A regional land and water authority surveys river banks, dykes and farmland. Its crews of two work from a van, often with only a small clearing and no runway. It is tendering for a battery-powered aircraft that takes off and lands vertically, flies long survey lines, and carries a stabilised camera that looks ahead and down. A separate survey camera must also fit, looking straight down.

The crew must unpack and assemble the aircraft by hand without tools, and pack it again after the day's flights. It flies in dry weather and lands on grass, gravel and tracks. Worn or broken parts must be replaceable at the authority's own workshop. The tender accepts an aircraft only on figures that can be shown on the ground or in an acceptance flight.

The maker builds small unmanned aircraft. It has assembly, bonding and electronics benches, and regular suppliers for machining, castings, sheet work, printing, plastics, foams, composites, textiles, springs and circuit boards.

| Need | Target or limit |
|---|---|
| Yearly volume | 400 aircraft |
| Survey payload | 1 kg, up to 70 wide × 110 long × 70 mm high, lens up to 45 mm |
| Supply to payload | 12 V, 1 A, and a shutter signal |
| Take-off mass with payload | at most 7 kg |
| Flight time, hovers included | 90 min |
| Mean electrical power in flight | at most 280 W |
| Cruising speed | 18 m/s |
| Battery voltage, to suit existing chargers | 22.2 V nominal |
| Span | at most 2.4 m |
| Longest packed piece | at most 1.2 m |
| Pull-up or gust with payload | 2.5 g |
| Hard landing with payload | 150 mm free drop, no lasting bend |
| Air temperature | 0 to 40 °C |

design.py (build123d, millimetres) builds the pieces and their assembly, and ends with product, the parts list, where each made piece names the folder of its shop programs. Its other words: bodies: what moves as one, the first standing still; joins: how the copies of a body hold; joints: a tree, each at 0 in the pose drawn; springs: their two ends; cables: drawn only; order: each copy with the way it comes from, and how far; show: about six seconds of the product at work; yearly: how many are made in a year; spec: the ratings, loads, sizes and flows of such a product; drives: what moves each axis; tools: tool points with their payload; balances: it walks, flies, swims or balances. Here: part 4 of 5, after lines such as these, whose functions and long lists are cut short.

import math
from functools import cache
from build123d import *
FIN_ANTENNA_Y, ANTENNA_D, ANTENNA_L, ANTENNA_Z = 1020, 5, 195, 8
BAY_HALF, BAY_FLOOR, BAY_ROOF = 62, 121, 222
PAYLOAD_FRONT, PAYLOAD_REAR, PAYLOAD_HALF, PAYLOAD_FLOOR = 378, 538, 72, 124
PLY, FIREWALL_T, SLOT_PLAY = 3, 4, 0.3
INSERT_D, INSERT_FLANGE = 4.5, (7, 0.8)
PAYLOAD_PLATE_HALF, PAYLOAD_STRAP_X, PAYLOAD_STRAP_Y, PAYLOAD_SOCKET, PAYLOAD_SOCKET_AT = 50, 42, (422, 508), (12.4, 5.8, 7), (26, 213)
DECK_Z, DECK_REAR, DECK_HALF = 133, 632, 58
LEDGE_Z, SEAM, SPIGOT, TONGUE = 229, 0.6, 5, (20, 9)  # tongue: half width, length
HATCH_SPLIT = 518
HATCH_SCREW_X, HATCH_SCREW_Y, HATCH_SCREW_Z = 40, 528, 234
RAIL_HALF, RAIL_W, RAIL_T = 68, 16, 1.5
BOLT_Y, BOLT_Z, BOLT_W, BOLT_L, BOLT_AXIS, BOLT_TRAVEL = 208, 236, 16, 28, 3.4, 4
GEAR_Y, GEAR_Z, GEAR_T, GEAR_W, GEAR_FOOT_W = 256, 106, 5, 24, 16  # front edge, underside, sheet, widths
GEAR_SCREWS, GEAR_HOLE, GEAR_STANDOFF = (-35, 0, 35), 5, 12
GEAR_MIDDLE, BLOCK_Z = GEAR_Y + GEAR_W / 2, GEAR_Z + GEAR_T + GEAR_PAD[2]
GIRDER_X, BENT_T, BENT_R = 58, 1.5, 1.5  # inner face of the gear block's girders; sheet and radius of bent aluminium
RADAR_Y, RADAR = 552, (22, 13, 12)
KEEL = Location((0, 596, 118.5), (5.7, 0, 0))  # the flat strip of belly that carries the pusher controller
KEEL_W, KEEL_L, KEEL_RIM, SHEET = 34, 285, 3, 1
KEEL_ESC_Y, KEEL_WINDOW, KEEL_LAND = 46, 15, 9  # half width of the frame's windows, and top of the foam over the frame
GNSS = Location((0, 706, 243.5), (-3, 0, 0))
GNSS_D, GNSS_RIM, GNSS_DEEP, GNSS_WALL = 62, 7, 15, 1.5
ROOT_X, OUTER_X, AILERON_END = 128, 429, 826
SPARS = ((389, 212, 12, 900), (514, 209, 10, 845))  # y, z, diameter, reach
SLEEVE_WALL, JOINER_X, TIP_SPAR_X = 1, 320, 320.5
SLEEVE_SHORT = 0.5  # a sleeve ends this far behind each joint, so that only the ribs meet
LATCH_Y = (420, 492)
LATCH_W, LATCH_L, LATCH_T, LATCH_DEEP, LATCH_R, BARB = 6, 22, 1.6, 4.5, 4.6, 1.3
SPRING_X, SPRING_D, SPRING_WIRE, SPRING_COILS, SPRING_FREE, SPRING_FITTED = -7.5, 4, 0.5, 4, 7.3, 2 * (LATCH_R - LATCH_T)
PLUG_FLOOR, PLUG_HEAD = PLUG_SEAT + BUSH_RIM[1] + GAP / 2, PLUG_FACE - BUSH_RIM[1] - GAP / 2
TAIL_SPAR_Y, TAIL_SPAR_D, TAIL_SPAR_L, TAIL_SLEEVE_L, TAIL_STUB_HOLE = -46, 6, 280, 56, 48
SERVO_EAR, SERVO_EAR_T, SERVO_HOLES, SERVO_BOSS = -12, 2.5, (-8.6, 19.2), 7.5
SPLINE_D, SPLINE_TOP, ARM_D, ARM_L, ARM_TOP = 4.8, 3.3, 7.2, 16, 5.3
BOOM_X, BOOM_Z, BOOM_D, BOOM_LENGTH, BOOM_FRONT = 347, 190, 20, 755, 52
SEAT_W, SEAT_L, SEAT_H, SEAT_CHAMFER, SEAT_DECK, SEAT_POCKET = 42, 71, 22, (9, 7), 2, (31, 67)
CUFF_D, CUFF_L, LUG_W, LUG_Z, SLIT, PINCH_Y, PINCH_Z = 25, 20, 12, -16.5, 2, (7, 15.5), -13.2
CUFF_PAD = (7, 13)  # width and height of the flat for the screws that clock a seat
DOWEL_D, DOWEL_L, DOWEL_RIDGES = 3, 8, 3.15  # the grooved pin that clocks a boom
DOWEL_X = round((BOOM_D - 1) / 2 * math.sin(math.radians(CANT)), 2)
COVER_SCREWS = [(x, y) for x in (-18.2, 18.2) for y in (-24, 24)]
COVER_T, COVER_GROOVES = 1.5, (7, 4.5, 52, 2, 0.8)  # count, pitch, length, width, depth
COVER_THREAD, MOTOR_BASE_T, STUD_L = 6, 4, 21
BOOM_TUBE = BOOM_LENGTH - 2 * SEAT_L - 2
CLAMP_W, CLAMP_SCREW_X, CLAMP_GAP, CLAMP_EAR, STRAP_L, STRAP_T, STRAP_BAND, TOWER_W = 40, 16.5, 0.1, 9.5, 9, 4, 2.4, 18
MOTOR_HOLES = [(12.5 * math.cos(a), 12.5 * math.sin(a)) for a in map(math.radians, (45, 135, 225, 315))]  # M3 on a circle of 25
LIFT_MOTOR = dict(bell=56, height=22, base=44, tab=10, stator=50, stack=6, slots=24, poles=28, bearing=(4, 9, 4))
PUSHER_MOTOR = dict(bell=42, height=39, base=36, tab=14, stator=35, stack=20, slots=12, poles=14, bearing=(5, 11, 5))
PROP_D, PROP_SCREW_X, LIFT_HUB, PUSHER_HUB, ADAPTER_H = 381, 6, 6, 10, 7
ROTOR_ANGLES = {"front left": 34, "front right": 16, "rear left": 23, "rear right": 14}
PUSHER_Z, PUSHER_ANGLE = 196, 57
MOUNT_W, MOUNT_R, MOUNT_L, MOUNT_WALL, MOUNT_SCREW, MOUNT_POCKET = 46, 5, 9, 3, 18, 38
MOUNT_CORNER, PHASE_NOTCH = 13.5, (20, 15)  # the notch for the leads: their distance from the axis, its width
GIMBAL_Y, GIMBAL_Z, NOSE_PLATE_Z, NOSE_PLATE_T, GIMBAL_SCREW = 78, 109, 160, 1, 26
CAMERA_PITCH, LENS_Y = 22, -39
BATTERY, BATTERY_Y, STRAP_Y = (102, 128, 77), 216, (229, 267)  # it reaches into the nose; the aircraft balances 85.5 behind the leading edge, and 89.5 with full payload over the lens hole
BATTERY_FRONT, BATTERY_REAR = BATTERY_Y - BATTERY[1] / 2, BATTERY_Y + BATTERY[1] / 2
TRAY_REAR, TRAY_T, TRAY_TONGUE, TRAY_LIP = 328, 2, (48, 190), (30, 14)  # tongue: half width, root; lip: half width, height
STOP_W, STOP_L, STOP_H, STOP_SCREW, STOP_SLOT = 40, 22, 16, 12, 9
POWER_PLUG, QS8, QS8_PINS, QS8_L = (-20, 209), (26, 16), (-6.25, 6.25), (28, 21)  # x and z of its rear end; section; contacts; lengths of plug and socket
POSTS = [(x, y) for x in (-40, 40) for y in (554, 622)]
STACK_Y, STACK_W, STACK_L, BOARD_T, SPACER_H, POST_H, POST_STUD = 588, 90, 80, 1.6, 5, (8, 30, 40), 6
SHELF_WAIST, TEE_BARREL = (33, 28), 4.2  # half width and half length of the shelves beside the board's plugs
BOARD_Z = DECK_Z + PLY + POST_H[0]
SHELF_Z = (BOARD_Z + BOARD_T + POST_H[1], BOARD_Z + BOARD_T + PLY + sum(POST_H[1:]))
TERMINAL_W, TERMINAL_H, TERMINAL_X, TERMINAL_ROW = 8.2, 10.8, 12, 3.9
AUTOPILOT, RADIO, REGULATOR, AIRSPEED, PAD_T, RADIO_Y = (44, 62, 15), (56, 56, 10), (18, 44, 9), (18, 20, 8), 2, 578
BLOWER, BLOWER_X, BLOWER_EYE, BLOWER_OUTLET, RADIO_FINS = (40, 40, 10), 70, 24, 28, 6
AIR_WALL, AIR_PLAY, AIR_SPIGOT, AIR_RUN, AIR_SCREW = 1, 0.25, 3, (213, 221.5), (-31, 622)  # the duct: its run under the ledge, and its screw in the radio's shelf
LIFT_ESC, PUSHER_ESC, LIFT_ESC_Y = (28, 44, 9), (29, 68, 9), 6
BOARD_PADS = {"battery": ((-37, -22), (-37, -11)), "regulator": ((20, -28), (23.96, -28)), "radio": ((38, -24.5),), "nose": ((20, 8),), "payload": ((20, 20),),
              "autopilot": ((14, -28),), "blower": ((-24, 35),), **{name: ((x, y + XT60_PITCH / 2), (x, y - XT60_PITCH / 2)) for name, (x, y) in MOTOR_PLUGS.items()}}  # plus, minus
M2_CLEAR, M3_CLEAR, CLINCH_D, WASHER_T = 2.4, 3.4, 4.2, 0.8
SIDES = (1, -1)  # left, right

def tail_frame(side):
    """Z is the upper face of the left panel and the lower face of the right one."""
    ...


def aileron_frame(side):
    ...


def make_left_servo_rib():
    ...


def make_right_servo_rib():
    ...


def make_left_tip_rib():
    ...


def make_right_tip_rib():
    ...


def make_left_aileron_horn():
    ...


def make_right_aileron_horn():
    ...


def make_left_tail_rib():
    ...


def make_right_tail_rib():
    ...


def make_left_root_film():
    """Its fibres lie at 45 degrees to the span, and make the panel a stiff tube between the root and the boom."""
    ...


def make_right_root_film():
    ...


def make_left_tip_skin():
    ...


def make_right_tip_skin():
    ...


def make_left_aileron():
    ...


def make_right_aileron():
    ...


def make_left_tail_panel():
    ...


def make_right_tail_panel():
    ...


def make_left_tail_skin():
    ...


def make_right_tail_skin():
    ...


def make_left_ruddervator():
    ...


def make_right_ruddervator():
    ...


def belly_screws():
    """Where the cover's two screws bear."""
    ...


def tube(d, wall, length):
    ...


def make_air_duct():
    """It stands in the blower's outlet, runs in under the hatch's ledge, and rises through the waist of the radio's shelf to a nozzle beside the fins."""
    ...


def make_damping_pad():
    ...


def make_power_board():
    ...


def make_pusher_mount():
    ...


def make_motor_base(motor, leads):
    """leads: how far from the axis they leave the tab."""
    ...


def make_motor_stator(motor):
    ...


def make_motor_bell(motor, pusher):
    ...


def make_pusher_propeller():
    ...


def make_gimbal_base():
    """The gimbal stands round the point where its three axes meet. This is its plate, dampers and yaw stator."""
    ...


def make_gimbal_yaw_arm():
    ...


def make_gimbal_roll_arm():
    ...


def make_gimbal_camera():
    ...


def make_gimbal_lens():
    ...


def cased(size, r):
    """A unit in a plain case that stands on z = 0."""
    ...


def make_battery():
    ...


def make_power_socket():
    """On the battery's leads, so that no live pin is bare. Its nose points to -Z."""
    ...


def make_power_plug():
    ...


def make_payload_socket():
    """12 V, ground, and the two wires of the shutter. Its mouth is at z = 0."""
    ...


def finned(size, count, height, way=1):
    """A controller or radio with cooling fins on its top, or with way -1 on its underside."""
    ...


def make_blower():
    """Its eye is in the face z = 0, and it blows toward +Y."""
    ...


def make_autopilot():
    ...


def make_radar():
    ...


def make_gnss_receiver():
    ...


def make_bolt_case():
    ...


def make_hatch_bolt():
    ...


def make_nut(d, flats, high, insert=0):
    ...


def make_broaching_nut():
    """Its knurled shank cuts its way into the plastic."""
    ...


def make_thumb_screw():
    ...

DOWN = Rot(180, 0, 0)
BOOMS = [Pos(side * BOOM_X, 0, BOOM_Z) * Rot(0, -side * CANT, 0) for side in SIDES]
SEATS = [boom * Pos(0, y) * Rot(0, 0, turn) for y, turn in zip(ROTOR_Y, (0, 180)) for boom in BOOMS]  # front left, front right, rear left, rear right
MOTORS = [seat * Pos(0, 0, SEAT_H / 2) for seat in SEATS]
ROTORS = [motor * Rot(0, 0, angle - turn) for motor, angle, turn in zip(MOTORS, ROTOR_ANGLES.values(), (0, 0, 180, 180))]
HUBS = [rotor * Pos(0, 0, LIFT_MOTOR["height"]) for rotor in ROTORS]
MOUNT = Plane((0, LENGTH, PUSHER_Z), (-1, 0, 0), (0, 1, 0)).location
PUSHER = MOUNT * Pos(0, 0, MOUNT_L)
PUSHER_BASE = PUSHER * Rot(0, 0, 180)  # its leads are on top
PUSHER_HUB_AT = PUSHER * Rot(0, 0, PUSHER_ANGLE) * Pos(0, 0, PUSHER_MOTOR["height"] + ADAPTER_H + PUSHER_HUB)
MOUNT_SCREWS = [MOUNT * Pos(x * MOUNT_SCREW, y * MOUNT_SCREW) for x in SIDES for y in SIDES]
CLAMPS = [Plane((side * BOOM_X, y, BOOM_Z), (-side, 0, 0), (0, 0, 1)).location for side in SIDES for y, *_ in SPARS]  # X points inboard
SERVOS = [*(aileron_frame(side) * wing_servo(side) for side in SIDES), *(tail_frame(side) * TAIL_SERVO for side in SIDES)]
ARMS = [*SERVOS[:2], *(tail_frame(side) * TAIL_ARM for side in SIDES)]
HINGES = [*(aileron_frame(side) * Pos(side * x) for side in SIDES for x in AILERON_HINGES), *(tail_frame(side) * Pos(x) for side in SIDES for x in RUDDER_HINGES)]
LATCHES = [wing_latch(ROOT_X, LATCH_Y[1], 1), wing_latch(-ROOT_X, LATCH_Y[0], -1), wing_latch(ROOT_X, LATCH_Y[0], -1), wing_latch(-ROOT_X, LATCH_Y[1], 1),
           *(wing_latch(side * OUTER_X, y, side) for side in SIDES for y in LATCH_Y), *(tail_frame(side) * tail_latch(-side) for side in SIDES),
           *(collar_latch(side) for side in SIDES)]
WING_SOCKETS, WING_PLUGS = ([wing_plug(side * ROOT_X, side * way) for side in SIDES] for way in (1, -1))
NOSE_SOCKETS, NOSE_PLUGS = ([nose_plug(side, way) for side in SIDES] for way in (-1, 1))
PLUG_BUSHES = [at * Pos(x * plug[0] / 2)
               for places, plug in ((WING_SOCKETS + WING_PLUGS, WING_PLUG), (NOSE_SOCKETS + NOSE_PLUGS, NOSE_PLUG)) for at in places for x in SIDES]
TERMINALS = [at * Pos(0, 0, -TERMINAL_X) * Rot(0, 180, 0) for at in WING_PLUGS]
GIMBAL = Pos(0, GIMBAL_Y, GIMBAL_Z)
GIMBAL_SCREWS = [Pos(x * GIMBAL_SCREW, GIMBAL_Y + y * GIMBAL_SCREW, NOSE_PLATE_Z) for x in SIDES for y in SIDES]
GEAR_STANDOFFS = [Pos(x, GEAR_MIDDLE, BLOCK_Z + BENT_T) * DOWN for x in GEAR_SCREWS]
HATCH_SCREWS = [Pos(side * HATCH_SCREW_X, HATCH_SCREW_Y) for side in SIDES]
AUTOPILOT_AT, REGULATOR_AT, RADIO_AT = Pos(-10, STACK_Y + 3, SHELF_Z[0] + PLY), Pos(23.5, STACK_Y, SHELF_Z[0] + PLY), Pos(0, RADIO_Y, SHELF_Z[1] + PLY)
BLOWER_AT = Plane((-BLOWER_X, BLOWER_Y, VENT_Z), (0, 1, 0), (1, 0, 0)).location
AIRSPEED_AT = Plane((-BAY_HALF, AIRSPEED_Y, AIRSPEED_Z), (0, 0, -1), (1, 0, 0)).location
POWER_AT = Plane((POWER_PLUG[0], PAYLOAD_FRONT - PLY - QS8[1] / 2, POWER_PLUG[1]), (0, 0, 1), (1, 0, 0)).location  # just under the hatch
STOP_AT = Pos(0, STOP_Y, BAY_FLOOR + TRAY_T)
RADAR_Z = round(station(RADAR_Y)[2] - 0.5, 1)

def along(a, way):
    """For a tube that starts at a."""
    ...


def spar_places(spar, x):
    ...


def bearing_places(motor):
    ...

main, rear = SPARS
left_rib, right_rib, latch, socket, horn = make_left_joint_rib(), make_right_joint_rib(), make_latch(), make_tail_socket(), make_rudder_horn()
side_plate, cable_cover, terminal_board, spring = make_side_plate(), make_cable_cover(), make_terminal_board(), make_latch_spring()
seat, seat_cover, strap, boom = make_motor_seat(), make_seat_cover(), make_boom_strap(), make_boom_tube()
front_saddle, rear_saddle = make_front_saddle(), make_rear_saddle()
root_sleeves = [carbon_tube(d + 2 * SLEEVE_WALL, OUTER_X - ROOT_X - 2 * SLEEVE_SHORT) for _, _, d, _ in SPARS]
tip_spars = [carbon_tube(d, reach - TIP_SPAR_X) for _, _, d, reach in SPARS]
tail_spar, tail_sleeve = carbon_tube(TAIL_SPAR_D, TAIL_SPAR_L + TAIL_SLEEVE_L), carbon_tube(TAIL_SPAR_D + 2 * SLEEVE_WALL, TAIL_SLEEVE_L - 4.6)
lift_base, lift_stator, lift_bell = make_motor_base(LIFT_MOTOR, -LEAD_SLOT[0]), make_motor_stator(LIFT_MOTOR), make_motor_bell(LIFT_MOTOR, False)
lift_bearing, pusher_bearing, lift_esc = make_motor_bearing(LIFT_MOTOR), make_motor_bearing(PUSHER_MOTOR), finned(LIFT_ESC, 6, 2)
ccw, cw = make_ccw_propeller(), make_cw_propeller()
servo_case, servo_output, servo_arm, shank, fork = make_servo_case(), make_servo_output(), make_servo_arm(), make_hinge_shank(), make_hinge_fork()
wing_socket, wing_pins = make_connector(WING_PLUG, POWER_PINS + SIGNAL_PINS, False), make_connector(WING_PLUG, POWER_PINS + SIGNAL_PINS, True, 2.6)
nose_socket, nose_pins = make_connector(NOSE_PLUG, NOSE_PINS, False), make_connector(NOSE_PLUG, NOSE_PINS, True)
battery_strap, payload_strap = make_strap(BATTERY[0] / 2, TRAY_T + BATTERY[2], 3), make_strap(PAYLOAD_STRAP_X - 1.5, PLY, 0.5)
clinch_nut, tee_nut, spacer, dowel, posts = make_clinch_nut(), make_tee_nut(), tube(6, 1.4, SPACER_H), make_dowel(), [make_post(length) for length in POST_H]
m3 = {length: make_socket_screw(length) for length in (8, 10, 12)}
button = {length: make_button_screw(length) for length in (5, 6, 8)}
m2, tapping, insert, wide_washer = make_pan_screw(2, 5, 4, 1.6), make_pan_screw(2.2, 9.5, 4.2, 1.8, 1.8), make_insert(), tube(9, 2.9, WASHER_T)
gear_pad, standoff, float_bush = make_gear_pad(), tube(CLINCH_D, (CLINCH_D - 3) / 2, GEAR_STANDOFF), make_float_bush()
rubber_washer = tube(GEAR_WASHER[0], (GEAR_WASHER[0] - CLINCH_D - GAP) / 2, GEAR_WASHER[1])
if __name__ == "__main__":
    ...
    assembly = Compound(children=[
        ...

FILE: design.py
        Pos() * make_left_root_film(),  # Left root film-1
        Pos() * make_right_root_film(),  # Right root film-1
        Pos() * make_left_tip_skin(),  # Left tip skin-1
        Pos() * make_right_tip_skin(),  # Right tip skin-1
        *[at * root_sleeves[0] for at in spar_places(main, ROOT_X + SLEEVE_SHORT)],  # Main root sleeve
        *[at * root_sleeves[1] for at in spar_places(rear, ROOT_X + SLEEVE_SHORT)],  # Rear root sleeve
        *[at * tip_spars[0] for at in spar_places(main, TIP_SPAR_X)],  # Main tip spar
        *[at * tip_spars[1] for at in spar_places(rear, TIP_SPAR_X)],  # Rear tip spar
        *[Pos(side * ROOT_X) * left_rib for side in SIDES],  # Left joint rib
        *[Pos(side * ROOT_X) * right_rib for side in SIDES],  # Right joint rib
        Pos(OUTER_X) * make_left_servo_rib(),  # Left servo rib-1
        Pos(-OUTER_X) * make_right_servo_rib(),  # Right servo rib-1
        Pos(OUTER_X) * make_left_tip_rib(),  # Left tip rib-1
        Pos(-OUTER_X) * make_right_tip_rib(),  # Right tip rib-1
        aileron_frame(1) * make_left_aileron(),  # Left aileron-1
        aileron_frame(-1) * make_right_aileron(),  # Right aileron-1
        aileron_frame(1) * make_left_aileron_horn(),  # Left aileron horn-1
        aileron_frame(-1) * make_right_aileron_horn(),  # Right aileron horn-1
        tail_frame(1) * make_left_tail_panel(),  # Left tail panel-1
        tail_frame(-1) * make_right_tail_panel(),  # Right tail panel-1
        tail_frame(1) * make_left_tail_skin(),  # Left tail skin-1
        tail_frame(-1) * make_right_tail_skin(),  # Right tail skin-1
        tail_frame(1) * make_left_tail_rib(),  # Left tail rib-1
        tail_frame(-1) * make_right_tail_rib(),  # Right tail rib-1
        tail_frame(1) * make_left_ruddervator(),  # Left ruddervator-1
        tail_frame(-1) * make_right_ruddervator(),  # Right ruddervator-1
        *[tail_frame(side) * horn for side in SIDES],  # Rudder horn
        *[tail_frame(side) * socket for side in SIDES],  # Tail socket
        *[tail_frame(side) * along((-TAIL_SLEEVE_L, TAIL_SPAR_Y, 0), (1, 0, 0)) * tail_spar for side in SIDES],  # Tail spar
        *[tail_frame(side) * along((-TAIL_SLEEVE_L, TAIL_SPAR_Y, 0), (1, 0, 0)) * tail_sleeve for side in SIDES],  # Tail sleeve
        *[at * latch for at in LATCHES],  # Latch
        *[at * Pos(SPRING_X, 0, -LATCH_DEEP - LATCH_T - SPRING_FITTED) * spring for at in LATCHES],  # Latch spring
        *[at * servo_case for at in SERVOS],  # Servo case
        *[at * servo_output for at in ARMS],  # Servo output
        *[at * servo_arm for at in ARMS],  # Servo arm
        *[at * Pos(0, 0, ARM_TOP) * m2 for at in ARMS],  # Arm screw
        *[at * Pos(x, 0, SERVO_EAR + SERVO_EAR_T) * tapping for at in SERVOS for x in SERVO_HOLES],  # Servo screw
        *[at * shank for at in HINGES],  # Hinge shank
        *[at * fork for at in HINGES],  # Hinge fork
        *[at * front_saddle for at in CLAMPS[::2]],  # Front saddle
        *[at * rear_saddle for at in CLAMPS[1::2]],  # Rear saddle
        *[at * strap for at in CLAMPS],  # Boom strap
        *[at * Pos(DOWEL_X, 0, main[1] - BOOM_Z - main[2] / 2 - SLEEVE_WALL - DOWEL_L) * dowel for at in CLAMPS[::2]],  # Boom dowel
        *[at * Pos(x * CLAMP_SCREW_X, 0, -CLAMP_GAP - STRAP_T) * DOWN * m3[12] for at in CLAMPS for x in SIDES],  # Strap screw
        *[at * Pos(0, BOOM_FRONT + SEAT_L + 1) * Rot(-90, 0, 0) * boom for at in BOOMS],  # Boom tube
        *[at * seat for at in SEATS],  # Motor seat
        *[at * Pos(LUG_W / 2, SEAT_L / 2 + y, PINCH_Z) * Rot(0, 90, 0) * m3[12] for at in SEATS for y in PINCH_Y],  # Pinch screw
        *[at * Pos(0, SEAT_L / 2 + y, CUFF_PAD[1]) * button[5] for at in SEATS for y in PINCH_Y],  # Cuff screw
        *[at * Pos(0, 0, -SEAT_H / 2 - COVER_T) * seat_cover for at in SEATS],  # Seat cover
        *[at * Pos(x, y, -SEAT_H / 2 - COVER_T) * DOWN * m2 for at in SEATS for x, y in COVER_SCREWS],  # Cover screw
        *[at * Pos(0, LIFT_ESC_Y, -SEAT_H / 2) * lift_esc for at in SEATS],  # Lift controller
        *[at * lift_base for at in MOTORS],  # Lift motor base
        *[at * lift_stator for at in MOTORS],  # Lift motor stator
        *[at * place * lift_bearing for at in MOTORS for place in bearing_places(LIFT_MOTOR)],  # Lift motor bearing
        *[at * lift_bell for at in ROTORS],  # Lift motor bell
        *[at * Pos(x, y, -t) * DOWN * button[6] for at, t in (*((m, SEAT_DECK) for m in MOTORS), (PUSHER, MOUNT_WALL)) for x, y in MOTOR_HOLES],  # Motor screw
        *[at * ccw for at in (HUBS[0], HUBS[3])],  # CCW propeller
        *[at * cw for at in (HUBS[1], HUBS[2])],  # CW propeller
        *[at * Pos(x * PROP_SCREW_X, 0, LIFT_HUB) * m3[10] for at in HUBS for x in SIDES],  # Propeller screw
        MOUNT * make_pusher_mount(),  # Pusher mount-1
        *[at * Pos(0, 0, MOUNT_WALL) * m3[8] for at in MOUNT_SCREWS],  # Mount screw
        *[at * Pos(0, 0, -FIREWALL_T) * DOWN * insert for at in MOUNT_SCREWS],  # Mount insert
        PUSHER_BASE * make_motor_base(PUSHER_MOTOR, PHASE_NOTCH[0]),  # Pusher motor base-1
        PUSHER * make_motor_stator(PUSHER_MOTOR),  # Pusher motor stator-1
        *[PUSHER * place * pusher_bearing for place in bearing_places(PUSHER_MOTOR)],  # Pusher motor bearing
        PUSHER * Rot(0, 0, PUSHER_ANGLE) * make_motor_bell(PUSHER_MOTOR, True),  # Pusher motor bell-1
        PUSHER_HUB_AT * DOWN * make_pusher_propeller(),  # Pusher propeller-1
        PUSHER_HUB_AT * tube(18, 5.8, 1.6),  # Propeller washer-1
        PUSHER_HUB_AT * Pos(0, 0, 1.6) * make_nut(6, 10, 5.2, 1.8),  # Propeller nut-1
        KEEL * Pos(0, KEEL_ESC_Y, SHEET) * finned(PUSHER_ESC, 6, 7, -1),  # Pusher controller-1
        *[at * standoff for at in GEAR_STANDOFFS],  # Gear insert
        *[Pos(x, GEAR_MIDDLE, GEAR_Z) * DOWN * rubber_washer for x in GEAR_SCREWS if x],  # Gear rubber
        *[at * Pos(0, 0, GEAR_STANDOFF) * wide_washer for at in GEAR_STANDOFFS],  # Gear washer
        *[at * Pos(0, 0, GEAR_STANDOFF + WASHER_T) * button[8] for at in GEAR_STANDOFFS],  # Gear screw
        *[Pos(at) * DOWN * tapping for at in belly_screws()],  # Belly screw
        *[at * Pos(0, 0, LEDGE_Z - RAIL_T) * DOWN * clinch_nut for at in HATCH_SCREWS],  # Hatch nut
        *[at * Pos(0, 0, LEDGE_Z) * spacer for at in HATCH_SCREWS],  # Hatch bush
        *[at * Pos(0, 0, HATCH_SCREW_Z) * wide_washer for at in HATCH_SCREWS],  # Hatch washer
        *[at * Pos(0, 0, HATCH_SCREW_Z + WASHER_T) * m3[10] for at in HATCH_SCREWS],  # Hatch screw
        Pos(0, BOLT_Y, BOLT_Z) * make_bolt_case(),  # Bolt case-1
        Pos(0, BOLT_Y, BOLT_Z) * make_hatch_bolt(),  # Hatch bolt-1
        GIMBAL * make_gimbal_base(),  # Gimbal base-1
        GIMBAL * make_gimbal_yaw_arm(),  # Gimbal yaw arm-1
        GIMBAL * make_gimbal_roll_arm(),  # Gimbal roll arm-1
        GIMBAL * Rot(CAMERA_PITCH, 0, 0) * make_gimbal_camera(),  # Gimbal camera-1
        GIMBAL * Rot(CAMERA_PITCH, 0, 0) * make_gimbal_lens(),  # Gimbal lens-1
        *[at * Pos(0, 0, -1.5) * DOWN * button[5] for at in GIMBAL_SCREWS],  # Gimbal screw
        *[at * Pos(0, 0, NOSE_PLATE_T) * clinch_nut for at in GIMBAL_SCREWS],  # Gimbal nut
        Pos(0, BATTERY_Y, BAY_FLOOR + TRAY_T) * make_battery(),  # Battery-1
        *[Pos(0, y, BAY_FLOOR) * battery_strap for y in STRAP_Y],  # Battery strap
        STOP_AT * Pos(0, STOP_SCREW, BENT_T) * make_thumb_screw(),  # Stop screw-1
        STOP_AT * Pos(0, STOP_SCREW, -TRAY_T) * DOWN * make_broaching_nut(),  # Stop nut-1
        *[Pos(0, y, PAYLOAD_FLOOR - PLY) * payload_strap for y in PAYLOAD_STRAP_Y],  # Payload strap
        Plane((PAYLOAD_SOCKET_AT[0], PAYLOAD_REAR + PLY - PAYLOAD_SOCKET[2], PAYLOAD_SOCKET_AT[1]), (1, 0, 0), (0, 1, 0)).location * make_payload_socket(),  # Payload socket-1
        POWER_AT * make_power_plug(),  # Power plug-1
        POWER_AT * Pos(0, 0, QS8_L[0]) * make_power_socket(),  # Power socket-1
        Pos(0, STACK_Y, BOARD_Z) * make_power_board(),  # Power board-1
        *[Pos(x, y, DECK_Z) * tee_nut for x, y in POSTS],  # Deck nut
        *[Pos(x, y, DECK_Z + PLY) * posts[0] for x, y in POSTS],  # Board spacer
        *[Pos(x, y, BOARD_Z + BOARD_T) * posts[1] for x, y in POSTS],  # Lower post
        *[Pos(x, y, SHELF_Z[0] + PLY) * posts[2] for x, y in POSTS],  # Upper post
        *[Pos(x, y, SHELF_Z[1] + PLY) * button[8] for x, y in POSTS],  # Shelf screw
        AUTOPILOT_AT * make_damping_pad(),  # Damping pad-1
        AUTOPILOT_AT * Pos(0, 0, PAD_T) * make_autopilot(),  # Flight controller-1
        REGULATOR_AT * finned(REGULATOR, 4, 3),  # Servo regulator-1
        RADIO_AT * Rot(0, 0, 90) * finned(RADIO, 12, RADIO_FINS),  # Mesh radio-1
        BLOWER_AT * make_blower(),  # Blower-1
        Pos() * make_air_duct(),  # Air duct-1
        Pos(*AIR_SCREW, SHELF_Z[1] + PLY) * tapping,  # Duct screw-1
        Pos(0, RADAR_Y, RADAR_Z) * make_radar(),  # Landing radar-1
        GNSS * Pos(0, 0, -GNSS_DEEP) * make_gnss_receiver(),  # Satellite receiver-1
        AIRSPEED_AT * cased(AIRSPEED, 2),  # Airspeed sensor-1
        Pos(0, FIN_ANTENNA_Y, ANTENNA_Z) * tube(ANTENNA_D, 0, ANTENNA_L),  # Rod antenna-1
        *[at * wing_socket for at in WING_SOCKETS],  # Wing socket
        *[at * wing_pins for at in WING_PLUGS],  # Wing plug
        *[at * terminal_board for at in TERMINALS],  # Terminal board
        *[at * nose_socket for at in NOSE_SOCKETS],  # Nose socket
        *[at * nose_pins for at in NOSE_PLUGS],  # Nose plug
        *[at * float_bush for at in PLUG_BUSHES[:4]],  # Wing socket bush
        *[at * float_bush for at in PLUG_BUSHES[8:12]],  # Nose socket bush
        *[at * Pos(0, 0, -PLUG_HEAD) * tapping for at in PLUG_BUSHES],  # Plug screw
    ])


# ---------------------------------------------------------------- product

def made(material, finish, *names):
    return {name: {"folder": name.lower().replace(" ", "_"), "material": material, "finish": finish} for name in names}


def bought(what, material, finish, grams, **more):
    return {"bought": what, "material": material, "finish": finish, "grams": grams, **more}


def standard(what, *names):
    return {name: {"bought": what, "material": "stainless steel A2", "finish": "blackened steel"} for name in names}


def carbon(d, length, bore=None):
    bore = d - 2 if bore is None else bore
    return bought(f"carbon fibre tube {d} x {bore}, ground, {round(length, 1):g} long", "carbon fibre", "#26272a plastic", round(1.55e-3 * math.pi / 4 * (d * d - bore * bore) * length, 1))


def tapped(d, pitch, a, b, male=False):
    return {"male": male, "d": d, "pitch": pitch, "from": list(a), "to": list(b)}


def n(name, *numbers):
    """The names of copies."""
    return [f"{name}-{k}" for k in numbers or (1,)]

def nth(name, k, count):
    """The kth set of count copies."""
    return n(name, *range((k - 1) * count + 1, k * count + 1))


def every(*names):
    return [f"{name}-1" for name in names]


def joined(how, one, others):
    return [[one, other, how] for other in others]


def put(copies, way=None, travel=20, **more):
    return {"put": copies if isinstance(copies, list) else [copies], **({"from": [round(v, 4) for v in way], "travel": travel} if way is not None else {}), **more}


def group(name, *steps):
    return {"group": name, "steps": list(steps)}


def axis_of(at, way=(0, 0, 1)):
    return (at * Pos(way)).position - at.position


WHITE, BLACK, ANODISED = "#f4f4f2 plastic", "#232325 plastic", "black anodised"
LIFT, PUSH = "brushless outrunner motor 5006, 450 KV, 22.2 V, 35 A, shaft 4", "brushless outrunner motor 3520, 500 KV, 22.2 V, 55 A, M6 adapter"
SERVO = "digital hobby servo 23 x 12 x 27, metal gears, 6 V, 1 A, 0.38 N m"
CAMERA = "4K gimbal camera with a brushless motor on each of three axes, 11 to 25 V, 5 W"
HINGE, BOLT = "pinned nylon hinge, 3 mm shanks", "sprung hatch latch 28 x 16, 4 mm throw"
WING_SOCKET, NOSE_SOCKET = "D-sub 9W4 socket, float mount, 5 + 4 contacts, 40 A for each motor", "D-sub 9 socket, float mount, 5 A"
BASE_THREADS = [tapped(3, 0.5, (x, y, 0), (x, y, MOTOR_BASE_T)) for x, y in MOTOR_HOLES]
STUD_Z = PUSHER_MOTOR["height"] + ADAPTER_H
HANDS = ("Left", "Right")

pieces = {
    **made("foam", WHITE, "Battery hatch", "Avionics hatch",  # EPO bead foam
           *(f"{hand} {name}" for name in ("fuselage", "nose", "root panel", "root skin", "tip panel", "tip skin", "aileron", "tail panel", "tail skin", "ruddervator") for hand in HANDS)),
    **made("PA6-GF30", BLACK, "Body collar", "Nose collar", "Tail socket", "Rudder horn",
           *(f"{hand} {name}" for name in ("joint rib", "servo rib", "tip rib", "aileron horn", "tail rib") for hand in HANDS)),
    **made("PA6", BLACK, "Latch"),
    **made("stainless steel 304", "stainless steel", "Latch spring"),
    **made("ASA", BLACK, "Belly frame", "Belly cover", "Antenna cover"),
    **made("PA12", BLACK, "Pitot mast", "Air duct"),
    **made("PA12", WHITE, "Fin skid"),
    **made("stainless steel 304", "stainless steel", "Pitot tube"),
    **made("plywood", "black paint", "Side plate", "Front bulkhead", "Rear bulkhead", "Lower deck", "Payload plate", "Shelf", "Radio shelf", "Tail frame", "Firewall", "Keel frame"),
    **made("rubber NBR", "black rubber", "Gear pad"),
    **made("PC", BLACK, "Battery tray", "Cable cover"),
    **made("foam", "dark grey plastic", "Damping pad", "Stop pad"),
    **made("aluminium 7075-T6", ANODISED, "Gear bow"),
    **made("aluminium 6061-T6", ANODISED, "Front saddle", "Rear saddle", "Boom strap", "Motor seat", "Seat cover", "Pusher mount"),
    **made("aluminium 5052-H32", ANODISED, "Hatch rail", "Nose plate", "Gear block", "Battery stop"),
    **made("aluminium 5052-H32", "grey anodised", "Keel plate"),
    **made("FR4", "green", "Power board", "Terminal board"),
    **{f"{name} {what}": carbon(d + 2 * wall, length) for name, (_, _, d, reach) in zip(("Main", "Rear"), SPARS)
       for what, wall, length in (("centre sleeve", SLEEVE_WALL, 2 * (ROOT_X - SLEEVE_SHORT)), ("root sleeve", SLEEVE_WALL, OUTER_X - ROOT_X - 2 * SLEEVE_SHORT),
                                  ("joiner", 0, 2 * JOINER_X), ("tip spar", 0, reach - TIP_SPAR_X))},
    "Tail spar": carbon(TAIL_SPAR_D, TAIL_SPAR_L + TAIL_SLEEVE_L),
    "Tail sleeve": carbon(TAIL_SPAR_D + 2 * SLEEVE_WALL, TAIL_SLEEVE_L - 4.6),
    "Boom tube": carbon(BOOM_D, BOOM_TUBE),  # its supplier cuts the slot for the leads and drills the five holes
    **{f"{hand} root film": bought("white cross-woven glass filament tape, 0.15 thick, self-adhesive", "PET with glass fibre", WHITE, 15, flexible=True) for hand in HANDS},
    "Cone rod": bought("carbon fibre rod 4, 331 long", "carbon fibre", BLACK, 6.4),
    "Lift motor base": bought(LIFT, "aluminium 7075", ANODISED, 17, threads=BASE_THREADS),
    "Lift motor stator": bought(LIFT, "copper on silicon steel", "copper", 62),
    "Lift motor bearing": bought(LIFT, "bearing steel", "steel", 1),
    "Lift motor bell": bought(LIFT, "aluminium and steel", ANODISED, 49,
                              threads=[tapped(3, 0.5, (x * PROP_SCREW_X, 0, LIFT_MOTOR["height"]), (x * PROP_SCREW_X, 0, LIFT_MOTOR["height"] - 5)) for x in SIDES]),
    "Pusher motor base": bought(PUSH, "aluminium 7075", ANODISED, 16, threads=BASE_THREADS),
    "Pusher motor stator": bought(PUSH, "copper on silicon steel", "copper", 108),
    "Pusher motor bearing": bought(PUSH, "bearing steel", "steel", 2),
    "Pusher motor bell": bought(PUSH, "aluminium and steel", ANODISED, 82, threads=[tapped(6, 1, (0, 0, STUD_Z + 8), (0, 0, STUD_Z + STUD_L), True)]),
    "CCW propeller": bought("carbon propeller 15 x 5.5 inch, anticlockwise", "carbon fibre", "#2c2d30 plastic", 21),
    "CW propeller": bought("carbon propeller 15 x 5.5 inch, clockwise", "carbon fibre", "#2c2d30 plastic", 21),
    "Pusher propeller": bought("propeller 15 x 10 inch, electric", "PA6, glass-filled", "#8d8f91 plastic", 42),
    "Lift controller": bought("brushless speed controller 50 A, 22.2 V", "aluminium", BLACK, 32),
    "Pusher controller": bought("brushless speed controller 80 A, 22.2 V, finned case, with a current limit that is set to 52 A", "aluminium", ANODISED, 72),
    "Servo case": bought(SERVO, "PA6, glass-filled", BLACK, 13.5),
    "Servo output": bought(SERVO, "steel", "brass", 0.8, threads=[tapped(2, 0.4, (0, 0, SPLINE_TOP), (0, 0, SPLINE_TOP - 4.5))]),
    "Servo arm": bought("servo arm 16 mm, 21-tooth spline", "PA6, glass-filled", BLACK, 0.4),
    "Hinge shank": bought(HINGE, "PA6", BLACK, 0.2),
    "Hinge fork": bought(HINGE, "PA6", BLACK, 0.2),
    "Bolt case": bought(BOLT, "ABS", "light grey plastic", 3),
    "Hatch bolt": bought(BOLT, "stainless steel", "stainless steel", 2),
    "Gimbal base": bought(CAMERA, "aluminium", ANODISED, 30),
    "Gimbal yaw arm": bought(CAMERA, "aluminium", ANODISED, 20),
    "Gimbal roll arm": bought(CAMERA, "aluminium", ANODISED, 18),
    "Gimbal camera": bought(CAMERA, "aluminium", ANODISED, 28),
    "Gimbal lens": bought(CAMERA, "glass", "#0b0f1c plastic", 1),
    "Battery": bought("lithium polymer battery 6S, 22.2 V, 19 Ah, 190 A, with handle, protection board, 150 A slow fuse and thermistor", "pouch cells", "#2f3b52 plastic", 2100),
    "Battery strap": bought("hook-and-loop strap 20 x 500, rubber-faced, with buckle", "fabric", BLACK, 10, flexible=True),
    "Payload strap": bought("hook-and-loop strap 20 x 400, rubber-faced, with buckle", "fabric", BLACK, 8, flexible=True),
    "Power socket": bought("QS8-S anti-spark socket, 8 mm contacts, 150 A, 300 A peak", "PA6", BLACK, 18),
    "Power plug": bought("QS8-S plug, 8 mm contacts, 150 A, 300 A peak", "PA6", BLACK, 18),
    "Payload socket": bought("JST XH socket, 4 contacts, 3 A", "PA6", "white plastic", 0.6),
    "Flight controller": bought("flight controller with gyroscopes, accelerometers and barometer, 5 V, 2.5 W", "aluminium", "#3a3d42 paint", 55),
    "Servo regulator": bought("step-down regulator 3S to 14S in, 6 V 10 A out", "aluminium", "#a3262a paint", 24),
    "Mesh radio": bought("mesh video and telemetry radio, 7 to 26 V, 8 W", "aluminium", ANODISED, 72),
    "Blower": bought("radial blower fan 40 x 40 x 10, 24 V (14 to 27 V), 1.5 W, 1.4 l/s free, 100 Pa shut", "PBT", BLACK, 11),
    "Landing radar": bought("landing range sensor, 5 V, 0.4 W", "ABS", BLACK, 5),
    "Satellite receiver": bought("GNSS receiver with compass, 5 V, 0.5 W", "ABS", BLACK, 32),
    "Airspeed sensor": bought("differential pressure sensor, 5 V, 0.02 W", "ABS", BLACK, 4),
    "Rod antenna": bought("rod antenna 5 x 195", "glass fibre", BLACK, 9),
    "Wing socket": bought(WING_SOCKET, "PBT", "steel", 14),
    "Wing socket bush": bought(WING_SOCKET, "stainless steel", "steel", 0.15),
    "Wing plug": bought("D-sub 9W4 plug with fixed bushes, 5 + 4 contacts, 40 A for each motor", "PBT", "steel", 14),
    "Nose socket": bought(NOSE_SOCKET, "PBT", "steel", 4),
    "Nose socket bush": bought(NOSE_SOCKET, "stainless steel", "steel", 0.15),
    "Nose plug": bought("D-sub 9 plug with fixed bushes, 5 A", "PBT", "steel", 4),
    "Hatch bush": bought("round spacer M3 x 5, bore 3.2, outside 6, nylon", "PA6", "white plastic", 0.1),
    "Mount insert": bought("flanged knurled insert M3, 4.5 x 4, flange 7", "brass", "brass", 0.5, threads=[tapped(3, 0.5, (0, 0, -FIREWALL_T), (0, 0, INSERT_FLANGE[1]))]),
    **{name: bought("pronged tee nut M3 x 3.8, flange 10", "steel", "zinc steel", 0.7, threads=[tapped(3, 0.5, (0, 0, -0.8), (0, 0, PLY))]) for name in ("Deck nut", "Keel nut")},
    "Stop nut": bought("broaching nut M3 with knurled shank, for plastic sheet, hole 4.2", "steel", "zinc steel", 0.3, threads=[tapped(3, 0.5, (0, 0, -1.5), (0, 0, 1.5))]),
    "Stop screw": bought("knurled thumb screw M3 x 6, with collar, head 12 x 7.5", "stainless steel A2", "stainless steel", 3.5, threads=[tapped(3, 0.5, (0, 0, 0), (0, 0, -6), True)]),
    **{name: bought(f"male-female hexagon standoff M3 x {length} + {POST_STUD}, 5.5 across flats, aluminium", "aluminium", "aluminium", round(0.065 * length, 1),
                    threads=[tapped(3, 0.5, (0, 0, 0), (0, 0, -POST_STUD), True), tapped(3, 0.5, (0, 0, length), (0, 0, length - POST_STUD))])
       for name, length in zip(("Board spacer", "Lower post", "Upper post"), POST_H)},
    **{name: bought("large washer ISO7093 M3, 9 x 0.8", "stainless steel A2", finish, 0.3) for name, finish in (("Hatch washer", "stainless steel"), ("Gear washer", "blackened steel"))},
    # The outer gear screws squeeze these by 0.5 and hold the bow on its pads. The middle screw is a guide, and leaves the bow 3.5 to bend
    "Gear rubber": bought("rubber washer 4.3 x 10 x 4, NBR, 70 Shore A", "rubber NBR", "black rubber", 0.3),
    "Boom dowel": bought("grooved pin ISO8741 3 x 8, reverse-taper grooves over half its length", "stainless steel A2", "stainless steel", 0.4),
    "Propeller washer": bought("large washer ISO7093 M6, 18 x 1.6", "stainless steel A2", "stainless steel", 2.8),
    # Screws that go into metal are set with medium threadlocker, which is not drawn
    **standard("ISO4762 M3x8", "Mount screw"),
    **standard("ISO4762 M3x10", "Propeller screw", "Hatch screw"),
    **standard("ISO4762 M3x12", "Strap screw", "Pinch screw"),
    **standard("ISO7380 M3x5", "Gimbal screw", "Cuff screw", "Keel screw"),
    **standard("ISO7380 M3x6", "Motor screw"),
    **standard("ISO7380 M3x8", "Shelf screw", "Gear screw"),
    **standard("ISO7045 M2x5", "Arm screw", "Cover screw"),
    **standard("TAPPING 2.2x9.5", "Servo screw", "Belly screw", "Plug screw", "Duct screw"),
    **standard("ISO7040 M6", "Propeller nut"),
    **standard("CLINCH M3", "Hatch nut", "Gimbal nut"),
    **standard(f"STANDOFF M3x{GEAR_STANDOFF}", "Gear insert"),
}

PROPELLERS = ("CCW propeller-1", "CW propeller-1", "CW propeller-2", "CCW propeller-2")
FLAPS = {"left aileron": ("Left aileron-1", "Left aileron horn-1", "Left tip panel-1"), "right aileron": ("Right aileron-1", "Right aileron horn-1", "Right tip panel-1"),
         "left ruddervator": ("Left ruddervator-1", "Rudder horn-1", "Left tail panel-1"), "right ruddervator": ("Right ruddervator-1", "Rudder horn-2", "Right tail panel-1")}
FLAP_AXES = [(1, 0, 0), (1, 0, 0), *(axis_of(tail_frame(side), (side, 0, 0)) for side in SIDES)]  # + lifts the trailing edge
GIMBAL_AXES = (("gimbal yaw", "airframe", (0, 0, 1), [-135, 135], "Gimbal base-1", "Gimbal yaw arm-1"),
               ("gimbal roll", "gimbal yaw", (0, 1, 0), [-30, 30], "Gimbal yaw arm-1", "Gimbal roll arm-1"),
               ("gimbal pitch", "gimbal roll", (1, 0, 0), [-25 - CAMERA_PITCH, 90 - CAMERA_PITCH], "Gimbal roll arm-1", "Gimbal camera-1"))

# A servo's arm lies in a slot of the horn, so that the panel pulls off and leaves the servo behind
bodies = {
    "airframe": ["Left fuselage-1"],
    **{f"{name} rotor": [*n("Lift motor bell", k), propeller, *nth("Propeller screw", k, 2)] for k, (name, propeller) in enumerate(zip(ROTOR_ANGLES, PROPELLERS), 1)},
    "pusher": every("Pusher motor bell", "Pusher propeller", "Propeller washer", "Propeller nut"),
    **{name: [flap, horn, *n("Servo output", k), *n("Servo arm", k), *n("Arm screw", k), *nth("Hinge fork", k, 3)] for k, (name, (flap, horn, _)) in enumerate(FLAPS.items(), 1)},
    "gimbal yaw": every("Gimbal yaw arm"), "gimbal roll": every("Gimbal roll arm"), "gimbal pitch": every("Gimbal camera", "Gimbal lens"),
}

joints = [
    *({"name": f"{name} rotor", "type": "hinge", "on": "airframe", "moves": f"{name} rotor", "at": at.position, "axis": axis_of(at)} for name, at in zip(ROTOR_ANGLES, HUBS)),
    {"name": "pusher", "type": "hinge", "on": "airframe", "moves": "pusher", "at": PUSHER.position, "axis": [0, -1, 0]},
    *({"name": name, "type": "hinge", "on": "airframe", "moves": name, "at": at.position, "axis": axis, "range": [-28, 22] if "aileron" in name else [-20, 28]}
      for name, at, axis in zip(FLAPS, SERVOS, FLAP_AXES)),
    *({"name": name, "type": "hinge", "on": on, "moves": name, "at": GIMBAL.position, "axis": axis, "range": reach} for name, on, axis, reach, *_ in GIMBAL_AXES),
]

drives = [
    *({"joint": f"{name} rotor", "by": [f"Lift motor stator-{k}", f"Lift motor bell-{k}"], "rated": 0.45, "peak": 0.7, "speed": 48000} for k, name in enumerate(ROTOR_ANGLES, 1)),
    {"joint": "pusher", "by": every("Pusher motor stator", "Pusher motor bell"), "rated": 0.7, "peak": 1.0, "speed": 51000},
    *({"joint": name, "by": [f"Servo case-{k}", f"Servo output-{k}"], "rated": 0.13, "peak": 0.38, "speed": 500} for k, name in enumerate(FLAPS, 1)),
    *({"joint": name, "by": [fixed, moving], "rated": 0.015, "peak": 0.03, "speed": 90} for name, *_, fixed, moving in GIMBAL_AXES),
]

# The rib that carries each latch, and the one behind which it hooks
LATCHED = [("Right joint rib-1", "Left joint rib-1"), ("Left joint rib-2", "Right joint rib-2"), ("Left joint rib-1", "Right joint rib-1"), ("Right joint rib-2", "Left joint rib-2"),
           *[(f"{hand} servo rib-1", f"{hand} tip rib-1") for hand in HANDS for _ in LATCH_Y], ("Left tail rib-1", "Tail socket-1"), ("Right tail rib-1", "Tail socket-2"),
           *[("Nose collar-1", "Body collar-1")] * 2]
BODY_RIBS, WING_RIBS = ("Right joint rib-1", "Left joint rib-2"), ("Left joint rib-1", "Right joint rib-2")
ACROSS = every("Front bulkhead", "Rear bulkhead", "Lower deck", "Payload plate", "Tail frame", "Firewall", "Gear block", "Hatch rail", "Battery tray", "Body collar", "Belly frame", "Keel frame",
               "Antenna cover", "Satellite receiver", "Pitot mast", "Fin skid", "Landing radar", "Rod antenna", "Main centre sleeve", "Rear centre sleeve")

joins = [
    ["Left fuselage-1", "Right fuselage-1", "glue"], ["Left nose-1", "Right nose-1", "glue"], ["Right fuselage-1", "Airspeed sensor-1", "glue"],
    *joined("glue", "Rear bulkhead-1", every("Lower deck", "Payload plate", "Payload socket")), *joined("glue", "Front bulkhead-1", every("Payload plate", "Gear block")),
    ["Gear block-1", "Battery tray-1", "glue"], ["Firewall-1", "Tail frame-1", "glue"], ["Pitot mast-1", "Pitot tube-1", "glue"],
    *joined("glue", "Firewall-1", nth("Mount insert", 1, 4)), *joined("glue", "Avionics hatch-1", n("Hatch bush", 1, 2)), ["Battery hatch-1", "Bolt case-1", "glue"],
    *joined("press", "Gear block-1", nth("Gear insert", 1, 3)), *joined("press", "Lower deck-1", nth("Deck nut", 1, 4)), ["Battery tray-1", "Stop nut-1", "press"],
    ["Battery stop-1", "Stop pad-1", "glue"], *joined("glue", "Gear block-1", n("Gear pad", 1, 2)), *joined("press", "Keel frame-1", nth("Keel nut", 1, 8)),
    ["Keel plate-1", "Pusher controller-1", "glue"],  # it stands on the plate, in heat-conducting silicone
    *joined("press", "Hatch rail-1", n("Hatch nut", 1, 2)), *joined("press", "Nose plate-1", nth("Gimbal nut", 1, 4)),
    # These, like the lift controllers, airspeed sensor, cable covers, satellite receiver and its cover, sit on mounting tape that peels off
    *joined("glue", "Shelf-1", every("Damping pad", "Servo regulator")), ["Damping pad-1", "Flight controller-1", "glue"], ["Radio shelf-1", "Mesh radio-1", "glue"],
    ["Right fuselage-1", "Blower-1", "glue"], ["Front bulkhead-1", "Power plug-1", "glue"],
    ["Power socket-1", "Power plug-1", "press"],  # sprung contacts, which a hand pulls apart
    ["Hatch bolt-1", "Pitot mast-1", "snap"],  # the bolt is slid back by its knob, and its spring shoots it under the mast's foot
    *joined("tie", "Battery-1", n("Battery strap", 1, 2)), *joined("tie", "Payload plate-1", n("Payload strap", 1, 2)),  # drawn tight through a buckle and closed by hook and loop
    *(join for k, (own, other) in enumerate(LATCHED, 1) for join in ([f"Latch-{k}", own, "glue"], [f"Latch-{k}", other, "snap"])),
]
for k, hand in enumerate(HANDS, 1):
    joins += [
        *joined("glue", f"{hand} fuselage-1", [*ACROSS, f"Side plate-{k}", f"Cone rod-{k}", f"Cable cover-{k}", BODY_RIBS[k - 1], f"Tail socket-{k}", f"Tail sleeve-{k}"]),
        *joined("glue", f"Side plate-{k}", every("Front bulkhead", "Rear bulkhead", "Main centre sleeve", "Rear centre sleeve")),
        *joined("glue", f"{hand} nose-1", every("Nose collar", "Nose plate")),
        # The tubes are bonded between each panel and its skin, in a jig that holds them 125 apart
        *(join for shell in ("panel", "skin") for join in (
            *joined("glue", f"{hand} root {shell}-1", [f"Main root sleeve-{k}", f"Rear root sleeve-{k}", WING_RIBS[k - 1], f"{hand} servo rib-1", f"{hand} root film-1"]),
            *joined("glue", f"{hand} tip {shell}-1", [f"Main tip spar-{k}", f"Rear tip spar-{k}", f"{hand} tip rib-1"]),
            *joined("glue", f"{hand} tail {shell}-1", [f"Tail spar-{k}", f"{hand} tail rib-1"]))),
        *([f"{hand} {name} panel-1", f"{hand} {name} skin-1", "glue"] for name in ("root", "tip", "tail")),
        *joined("glue", f"Front saddle-{k}", [f"Main root sleeve-{k}", f"{hand} root panel-1"]), *joined("glue", f"Rear saddle-{k}", [f"Rear root sleeve-{k}", f"{hand} root panel-1"]),
        [f"Front saddle-{k}", f"Boom dowel-{k}", "press"],
        *joined("glue", f"Tail sleeve-{k}", [f"Tail socket-{k}", "Tail frame-1"]),
        *joined("clamp", f"Boom tube-{k}", [*nth("Boom strap", k, 2), *n("Motor seat", k, k + 2)]),
        [f"Wing plug-{k}", f"Terminal board-{k}", "solder"],
    ]
for k, (flap, horn, panel) in enumerate(FLAPS.values(), 1):
    joins += [*joined("glue", flap, [horn, *nth("Hinge fork", k, 3)]), *joined("glue", panel, nth("Hinge shank", k, 3)), [f"Seat cover-{k}", f"Lift controller-{k}", "glue"]]

UP, UNDER, FORE, AFT, PORT, STARBOARD = (0, 0, 1), (0, 0, -1), (0, -1, 0), (0, 1, 0), (1, 0, 0), (-1, 0, 0)
THROUGH_HATCH = [[0, 0, 12], [0, -5, 0], [0, 0, 110]]


def servo_steps(k, out):
    """A servo goes in, and comes out, through the joint face."""
    return [put([f"Servo case-{k}", f"Servo output-{k}"], out, 45), put(nth("Servo screw", k, 2), out, 40), put(f"Servo arm-{k}", out, 12), put(f"Arm screw-{k}", out, 12)]


def flap_steps(k, out, open_side):
    flap, horn, _ = list(FLAPS.values())[k - 1]
    return group(f"flap {k}", put(flap), put(horn, -Vector(out), 20), *(put([f"Hinge shank-{i}", f"Hinge fork-{i}"], open_side, 20) for i in range(3 * k - 2, 3 * k + 1)))


def motor_parts(name, k):
    return [f"{name} motor {part}-{k}" for part in ("base", "stator", "bell")] + nth(f"{name} motor bearing", k, 2)


order = [
    *(group(f"latch {k}", put(f"Latch-{k}"), put(f"Latch spring-{k}", axis_of(at, (0, 1, 0)), 10)) for k, at in enumerate(LATCHES, 1)),  # the spring is squeezed between its seats
    group("deck", put("Lower deck-1"), put(nth("Deck nut", 1, 4), UNDER)),
    group("gear block", put("Gear block-1"), put(nth("Gear insert", 1, 3), UP)),
    group("keel frame", put("Keel frame-1"), put(nth("Keel nut", 1, 8), axis_of(KEEL))),
    group("tray", put("Battery tray-1"), put("Stop nut-1", UNDER)),
    group("frame", put("Rear bulkhead-1"), put("Side plate-1", PORT), put("Side plate-2", STARBOARD), put("Front bulkhead-1", FORE),
          put(every("Main centre sleeve", "Rear centre sleeve"), PORT, 260), put("@deck", AFT), put("Payload socket-1", AFT), put("Payload plate-1", AFT, 180),
          put("@gear block", FORE), put("@tray", UP, 40), put([*n("Battery strap", 1, 2), *n("Payload strap", 1, 2)], in_place="threaded")),
    group("tail end", put("Firewall-1"), put(nth("Mount insert", 1, 4), FORE), put("Tail frame-1", FORE), put("Rod antenna-1", UP, 200)),
    group("rail", put("Hatch rail-1"), put(n("Hatch nut", 1, 2), UNDER)),
    group("right half", put("Right fuselage-1"), put(["Cone rod-2", "Cable cover-2", "Airspeed sensor-1"], PORT, 90)),
    put("Left fuselage-1"), put(["Cone rod-1", "Cable cover-1", "Landing radar-1"], STARBOARD, 120),
    put("@frame", STARBOARD, 200), put("@tail end", STARBOARD, 80), put("@rail", STARBOARD, 100), put("@right half", STARBOARD, 200),
    put("@keel frame", -axis_of(KEEL)), put("Body collar-1", FORE, 30), put([*n("Nose socket", 1, 2), *nth("Nose socket bush", 1, 4)], FORE), put(nth("Plug screw", 3, 4), FORE),
    group("pusher drive", put("Pusher mount-1"), put(motor_parts("Pusher", 1), AFT), put(nth("Motor screw", 5, 4), FORE)), put("@pusher drive", AFT), put(nth("Mount screw", 1, 4), AFT, 60),
    # The avionics go in, and come out, through their hatch. The power board brings the battery's plug on its two leads, and all its other leads are plugged in
    put("Blower-1", path=[[30, 0, 0], [0, -20, 0], [0, 0, 100]]), put(nth("Board spacer", 1, 4), UP, 120), put("Power board-1", path=THROUGH_HATCH), put("Power plug-1", path=[[0, -5, 0], [0, 0, 70]]),
    put(nth("Lower post", 1, 4), UP, 120), put("Shelf-1", path=THROUGH_HATCH),
    put(every("Damping pad", "Servo regulator"), UP, 90), put("Flight controller-1", UP, 90), put("Air duct-1", path=[[0, 0, AIR_SPIGOT + 0.2], [25, 0, 0], [0, -12, 0], [0, 0, 70]]),
    put(nth("Upper post", 1, 4), UP, 100), put("Radio shelf-1", path=THROUGH_HATCH), put([*nth("Shelf screw", 1, 4), "Duct screw-1"], UP, 70), put("Mesh radio-1", UP, 70),
    group("keel", put("Keel plate-1"), put("Pusher controller-1", axis_of(KEEL))), put("@keel", -axis_of(KEEL), 30), put(nth("Keel screw", 1, 8), -axis_of(KEEL)),
    put(n("Gear pad", 1, 2), UNDER), put(every("Belly frame", "Gear bow", "Fin skid"), UNDER, 30), put(["Belly cover-1", *n("Gear rubber", 1, 2)], UNDER),
    put(nth("Gear washer", 1, 3), UNDER), put([*n("Belly screw", 1, 2), *nth("Gear screw", 1, 3)], UNDER),
    put("Satellite receiver-1", axis_of(GNSS)), put("Antenna cover-1", axis_of(GNSS)), put("Pitot mast-1", UP, 30), put("Pitot tube-1", FORE),
]
for k, (hand, side) in enumerate(zip(HANDS, SIDES), 1):
    out, inward, tail_out, tail_under = (side, 0, 0), (-side, 0, 0), axis_of(tail_frame(side), (1, 0, 0)), axis_of(tail_frame(side), (0, 0, -side))
    shaft, across = axis_of(BOOMS[k - 1]), axis_of(BOOMS[k - 1], PORT)
    order += [
        group(f"body rib {k}", put(BODY_RIBS[k - 1]), put(f"@latch {k}", inward, 40)), put(f"@body rib {k}", out, 40),
        put([f"Wing socket-{k}", *nth("Wing socket bush", k, 2)], out), put(nth("Plug screw", k, 2), out),
        put(f"Tail socket-{k}", tail_out, 40), put(f"Tail sleeve-{k}", tail_out, 70), *servo_steps(k + 2, tail_out),
        group(f"wing rib {k}", put(WING_RIBS[k - 1]), put(f"@latch {k + 2}", out, 40)), group(f"wing plug {k}", put(f"Wing plug-{k}"), put(f"Terminal board-{k}", out)),
        group(f"servo rib {k}", put(f"{hand} servo rib-1"), *(put(f"@latch {i}", inward, 40) for i in (2 * k + 3, 2 * k + 4))),
    ]
    for i, way in ((k, FORE), (k + 2, AFT)):
        order += [group(f"cover {i}", put(f"Seat cover-{i}"), put(f"Lift controller-{i}", shaft)),
                  group(f"seat {i}", put(f"Motor seat-{i}"), put(motor_parts("Lift", i), shaft), put(nth("Motor screw", i, 4), -shaft, 30), put(f"@cover {i}", -shaft), put(nth("Cover screw", i, 4), -shaft))]
    order += [
        group(f"boom {k}", put(f"Boom tube-{k}"), put(f"@seat {k}", FORE, 30), put(f"@seat {k + 2}", AFT, 30), put([*nth("Cuff screw", k, 2), *nth("Cuff screw", k + 2, 2)], shaft),
              put(nth("Pinch screw", k, 2), across), put(nth("Pinch screw", k + 2, 2), -across)),
        group(f"root {k}", put([f"Front saddle-{k}", f"Rear saddle-{k}"]), put([f"Main root sleeve-{k}", f"Rear root sleeve-{k}"], inward, 260), put(f"Boom dowel-{k}", UNDER),
              put(f"{hand} root panel-1", UP, 40), put(f"{hand} root skin-1", UNDER, 40), put(f"@wing rib {k}", inward, 40), put(f"@servo rib {k}", out, 40),
              put(f"{hand} root film-1", in_place="wound"), put(f"@wing plug {k}", inward, 30), put(nth("Plug screw", k + 2, 2), inward), *servo_steps(k, out),
              put(f"@boom {k}", UNDER, 70), put(nth("Boom strap", k, 2), UNDER), put(nth("Strap screw", k, 4), UNDER)),
        flap_steps(k, out, UP),
        group(f"tip {k}", put(f"{hand} tip panel-1"), put([f"Main tip spar-{k}", f"Rear tip spar-{k}"], UNDER, 30), put(f"{hand} tip skin-1", UNDER, 30),
              put(f"{hand} tip rib-1", inward, 130), put(f"@flap {k}", AFT, 40)),
        flap_steps(k + 2, tail_out, tail_under),
        group(f"tail rib {k}", put(f"{hand} tail rib-1"), put(f"@latch {k + 8}", axis_of(LATCHES[k + 7], (-1, 0, 0)), 40)),
        group(f"tail {k}", put(f"{hand} tail panel-1"), put(f"Tail spar-{k}", tail_under), put(f"{hand} tail skin-1", tail_under),
              put(f"@tail rib {k}", -tail_out, 80), put(f"@flap {k + 2}", axis_of(tail_frame(side), (0, 1, 0)), 40)),
    ]
order += [
    put(every("Main joiner", "Rear joiner"), PORT, 460),
    *(step for k, side in enumerate(SIDES, 1) for step in (put(f"@root {k}", (side, 0, 0), 210), put(f"@tip {k}", (side, 0, 0), 130), put(f"@tail {k}", axis_of(tail_frame(side), (1, 0, 0)), 80))),
    group("nose plate", put("Nose plate-1"), put(nth("Gimbal nut", 1, 4), UP)),
    group("nose collar", put("Nose collar-1"), put("@latch 11", FORE, 40), put("@latch 12", FORE, 40)),
    group("nose", put("Left nose-1"), put("@nose plate", STARBOARD, 80), put("Right nose-1", STARBOARD, 80), put("@nose collar", AFT, 40), put(n("Nose plug", 1, 2), AFT), put(nth("Plug screw", 4, 4), AFT),
          put(every("Gimbal base", "Gimbal yaw arm", "Gimbal roll arm", "Gimbal camera", "Gimbal lens"), UNDER, 70), put(nth("Gimbal screw", 1, 4), UNDER, 60)),
    put("@nose", FORE, 40),
    # The battery is lowered by its handle, and slid forward between its open straps
    put("Battery-1", path=[[0, 75, 0], [0, 0, 130]]), group("stop", put("Battery stop-1"), put("Stop pad-1", FORE)),
    put("@stop", UP, 130), put("Stop screw-1", UP, 130), put("Power socket-1", PORT, 16),
    group("avionics hatch", put("Avionics hatch-1"), put(n("Hatch bush", 1, 2), UP, 30)), put("@avionics hatch", UP, 30), put(n("Hatch washer", 1, 2), UP, 30), put(n("Hatch screw", 1, 2), UP, 30),
    group("hatch", put("Battery hatch-1"), put(every("Bolt case", "Hatch bolt"), UP)),
    put("@hatch", (0, -1, 0.4), 60, turn={"at": [0, HATCH_SPLIT, 254], "axis": [1, 0, 0], "angle": -12}),
    *(step for k, (propeller, at) in enumerate(zip(PROPELLERS, HUBS), 1) for step in (put(propeller, axis_of(at)), put(nth("Propeller screw", k, 2), axis_of(at)))),
    put("Pusher propeller-1", AFT, 40), put("Propeller washer-1", AFT), put("Propeller nut-1", AFT),
]


def lead(d, colour, *corners, side=1, at=Location()):
    """A cable along straight runs between corners, bent to more than three diameters."""
    points = [(at * Pos(side * x, y, z)).position for x, y, z in corners]
    ways = [(b - a).normalized() for a, b in zip(points, points[1:])]
    through = [(points[0], ways[0])]
    for corner, before, after in zip(points[1:], ways, ways[1:]):
        reach = BEND * d * math.tan(math.radians(before.get_angle(after)) / 2)
        through += [(corner - before * reach, before), (corner + after * reach, after)] if reach > 0.8 else [(corner, (before + after).normalized())]
    return {"d": d, "finish": f"{colour} rubber", "through": [["airframe", [round(v, 2) for v in p], [round(v, 3) for v in way]] for p, way in (*through, (points[-1], ways[-1]))]}


def from_board(name, pole, z, side=1):
    """A lead's first run: up from its plug on the power board."""
    x, y = BOARD_PADS[name][pole]
    return (side * x, STACK_Y + y, BOARD_Z + BOARD_T), (side * x, STACK_Y + y, z)


def into_autopilot(x, y):
    """A lead's last run: under the radio's shelf and down into its port."""
    return (x, y, LOOM_Z), (x, y, AUTOPILOT_AT.position.Z + PAD_T + AUTOPILOT[2] - 4)


def into_radio(side, y, z):
    """Up through the waist of the radio's shelf."""
    x, port = side * (SHELF_WAIST[0] + 3.5), RADIO_AT.position.Z + RADIO[2] / 2
    return (x, y, z), (x, y, port), (side * RADIO[0] / 2, y, port)


def on_keel(x, y):
    return tuple((KEEL * Pos(x, y, SHEET + PUSHER_ESC[2])).position)


BEND, LOOM_Z, WAY_Z, RAIL_Y, POLES = 3.3, 211, 197, 615, ("red", "black")
BATTERY_LEAD, MOTOR_LEAD, PUSHER_LEAD, PHASE_PITCH = 6.3, 3.6, 4.2, 4.6  # 8, 14 and 12 AWG in silicone
TERMINAL_FACE, GROOVE_X = ROOT_X + TERMINAL_X + BOARD_T, BAY_HALF + 3

# Supply rails
#   22.2 V. With payload: 63 A in the hover, 119 A at most in the change to wing flight, and 188 A for the moment in which all five motors are at their peak
#      battery, 190 A > its own 150 A slow fuse > QS8-S socket and plug, 150 A and 300 A peak, which are the isolator > 8 AWG > shunt on the power board
#      > for each lift motor, 33 A at its peak: 40 A fuse > XT60 > 14 AWG > its own pair of 40 A contacts at the wing's root > 50 A controller
#      > for the pusher: 60 A fuse > XT60 > 12 AWG > 80 A controller, which limits the motor to 52 A and 1 N m: 7500 rpm standing, 8500 in flight > 12 AWG phases
#      > by a fuse each: mesh radio 0.4 A, its blower 0.06 A, which runs whenever the radio does, servo regulator 1.5 A, the two step-downs
#   12 V, 3 A: step-down on the power board > by a fuse each: gimbal 0.4 A by the left nose connector, payload 1 A by its socket in the rear bulkhead
#   6 V, 10 A: servo regulator > rail of the flight controller > four servos, 1 A each
#   5 V, 2 A: step-down on the power board > flight controller > satellite receiver, landing radar, airspeed sensor
# Signals of the flight controller
#   outputs 1 to 4 lift controllers, 5 pusher controller, 6 and 7 ailerons, 8 and 9 ruddervators, 10 the payload's shutter; each wing's three share one five-core lead
#   serial ports: radio, gimbal, satellite receiver, radar; I2C: airspeed; analogue: the battery's volts and amps; video runs from the right nose connector to the radio
#   The motors are sensorless and have no brakes. They are armed by command; the radio's kill command and the battery plug stop them, and a lost link starts a return and landing.
# The leads of servos, controllers and the pusher motor have plugs in line. These and the leads of the D-subs have slack to draw them out,
# and braided sleeves where they pass carbon or metal
cables = []
for pole, colour in enumerate(POLES):
    plug_x, plug_y, plug_z = POWER_PLUG[0], POWER_AT.position.Y, POWER_PLUG[1] + QS8_PINS[pole]
    pad_x, pad_y = BOARD_PADS["battery"][pole]
    wall_x, drop_x, flat = -57 - 7 * pole, plug_x - 22 - 8 * pole, BOARD_Z + BOARD_T + BATTERY_LEAD / 2
    cables += [
        lead(BATTERY_LEAD, colour, (43, BATTERY_REAR, 178 + 12 * pole), (51, plug_y, plug_z), (plug_x + sum(QS8_L), plug_y, plug_z)),
        lead(BATTERY_LEAD, colour, (pad_x, STACK_Y + pad_y, flat), (wall_x - 1, STACK_Y + pad_y, flat), (wall_x, 525, flat), (-67, 490, 143 - 8 * pole), (-67, 425, 143 - 8 * pole),
             (drop_x - 4, 395, 143 - 8 * pole), (drop_x, plug_y, 143 - 8 * pole), (drop_x, plug_y, plug_z), (plug_x, plug_y, plug_z)),
        lead(PUSHER_LEAD, colour, *from_board("pusher", pole, 184 + 5 * pole), (66 + 2 * pole, 596, 184 + 5 * pole), (58, 628, 168 + 5 * pole), (7 - 14 * pole, 655, 165), on_keel(7 - 14 * pole, 62)),
        lead(1.6, colour, *from_board("regulator", pole, 183), (BOARD_PADS["regulator"][pole][0], STACK_Y - REGULATOR[1] / 2, 183)),
        lead(1.4, colour, (27 - 3 * pole, STACK_Y + REGULATOR[1] / 2, 183), (27 - 3 * pole, 618 - 2 * pole, 183), (27 - 3 * pole, 618 - 2 * pole, LOOM_Z), *into_autopilot(3, 618 - 2 * pole)),
    ]
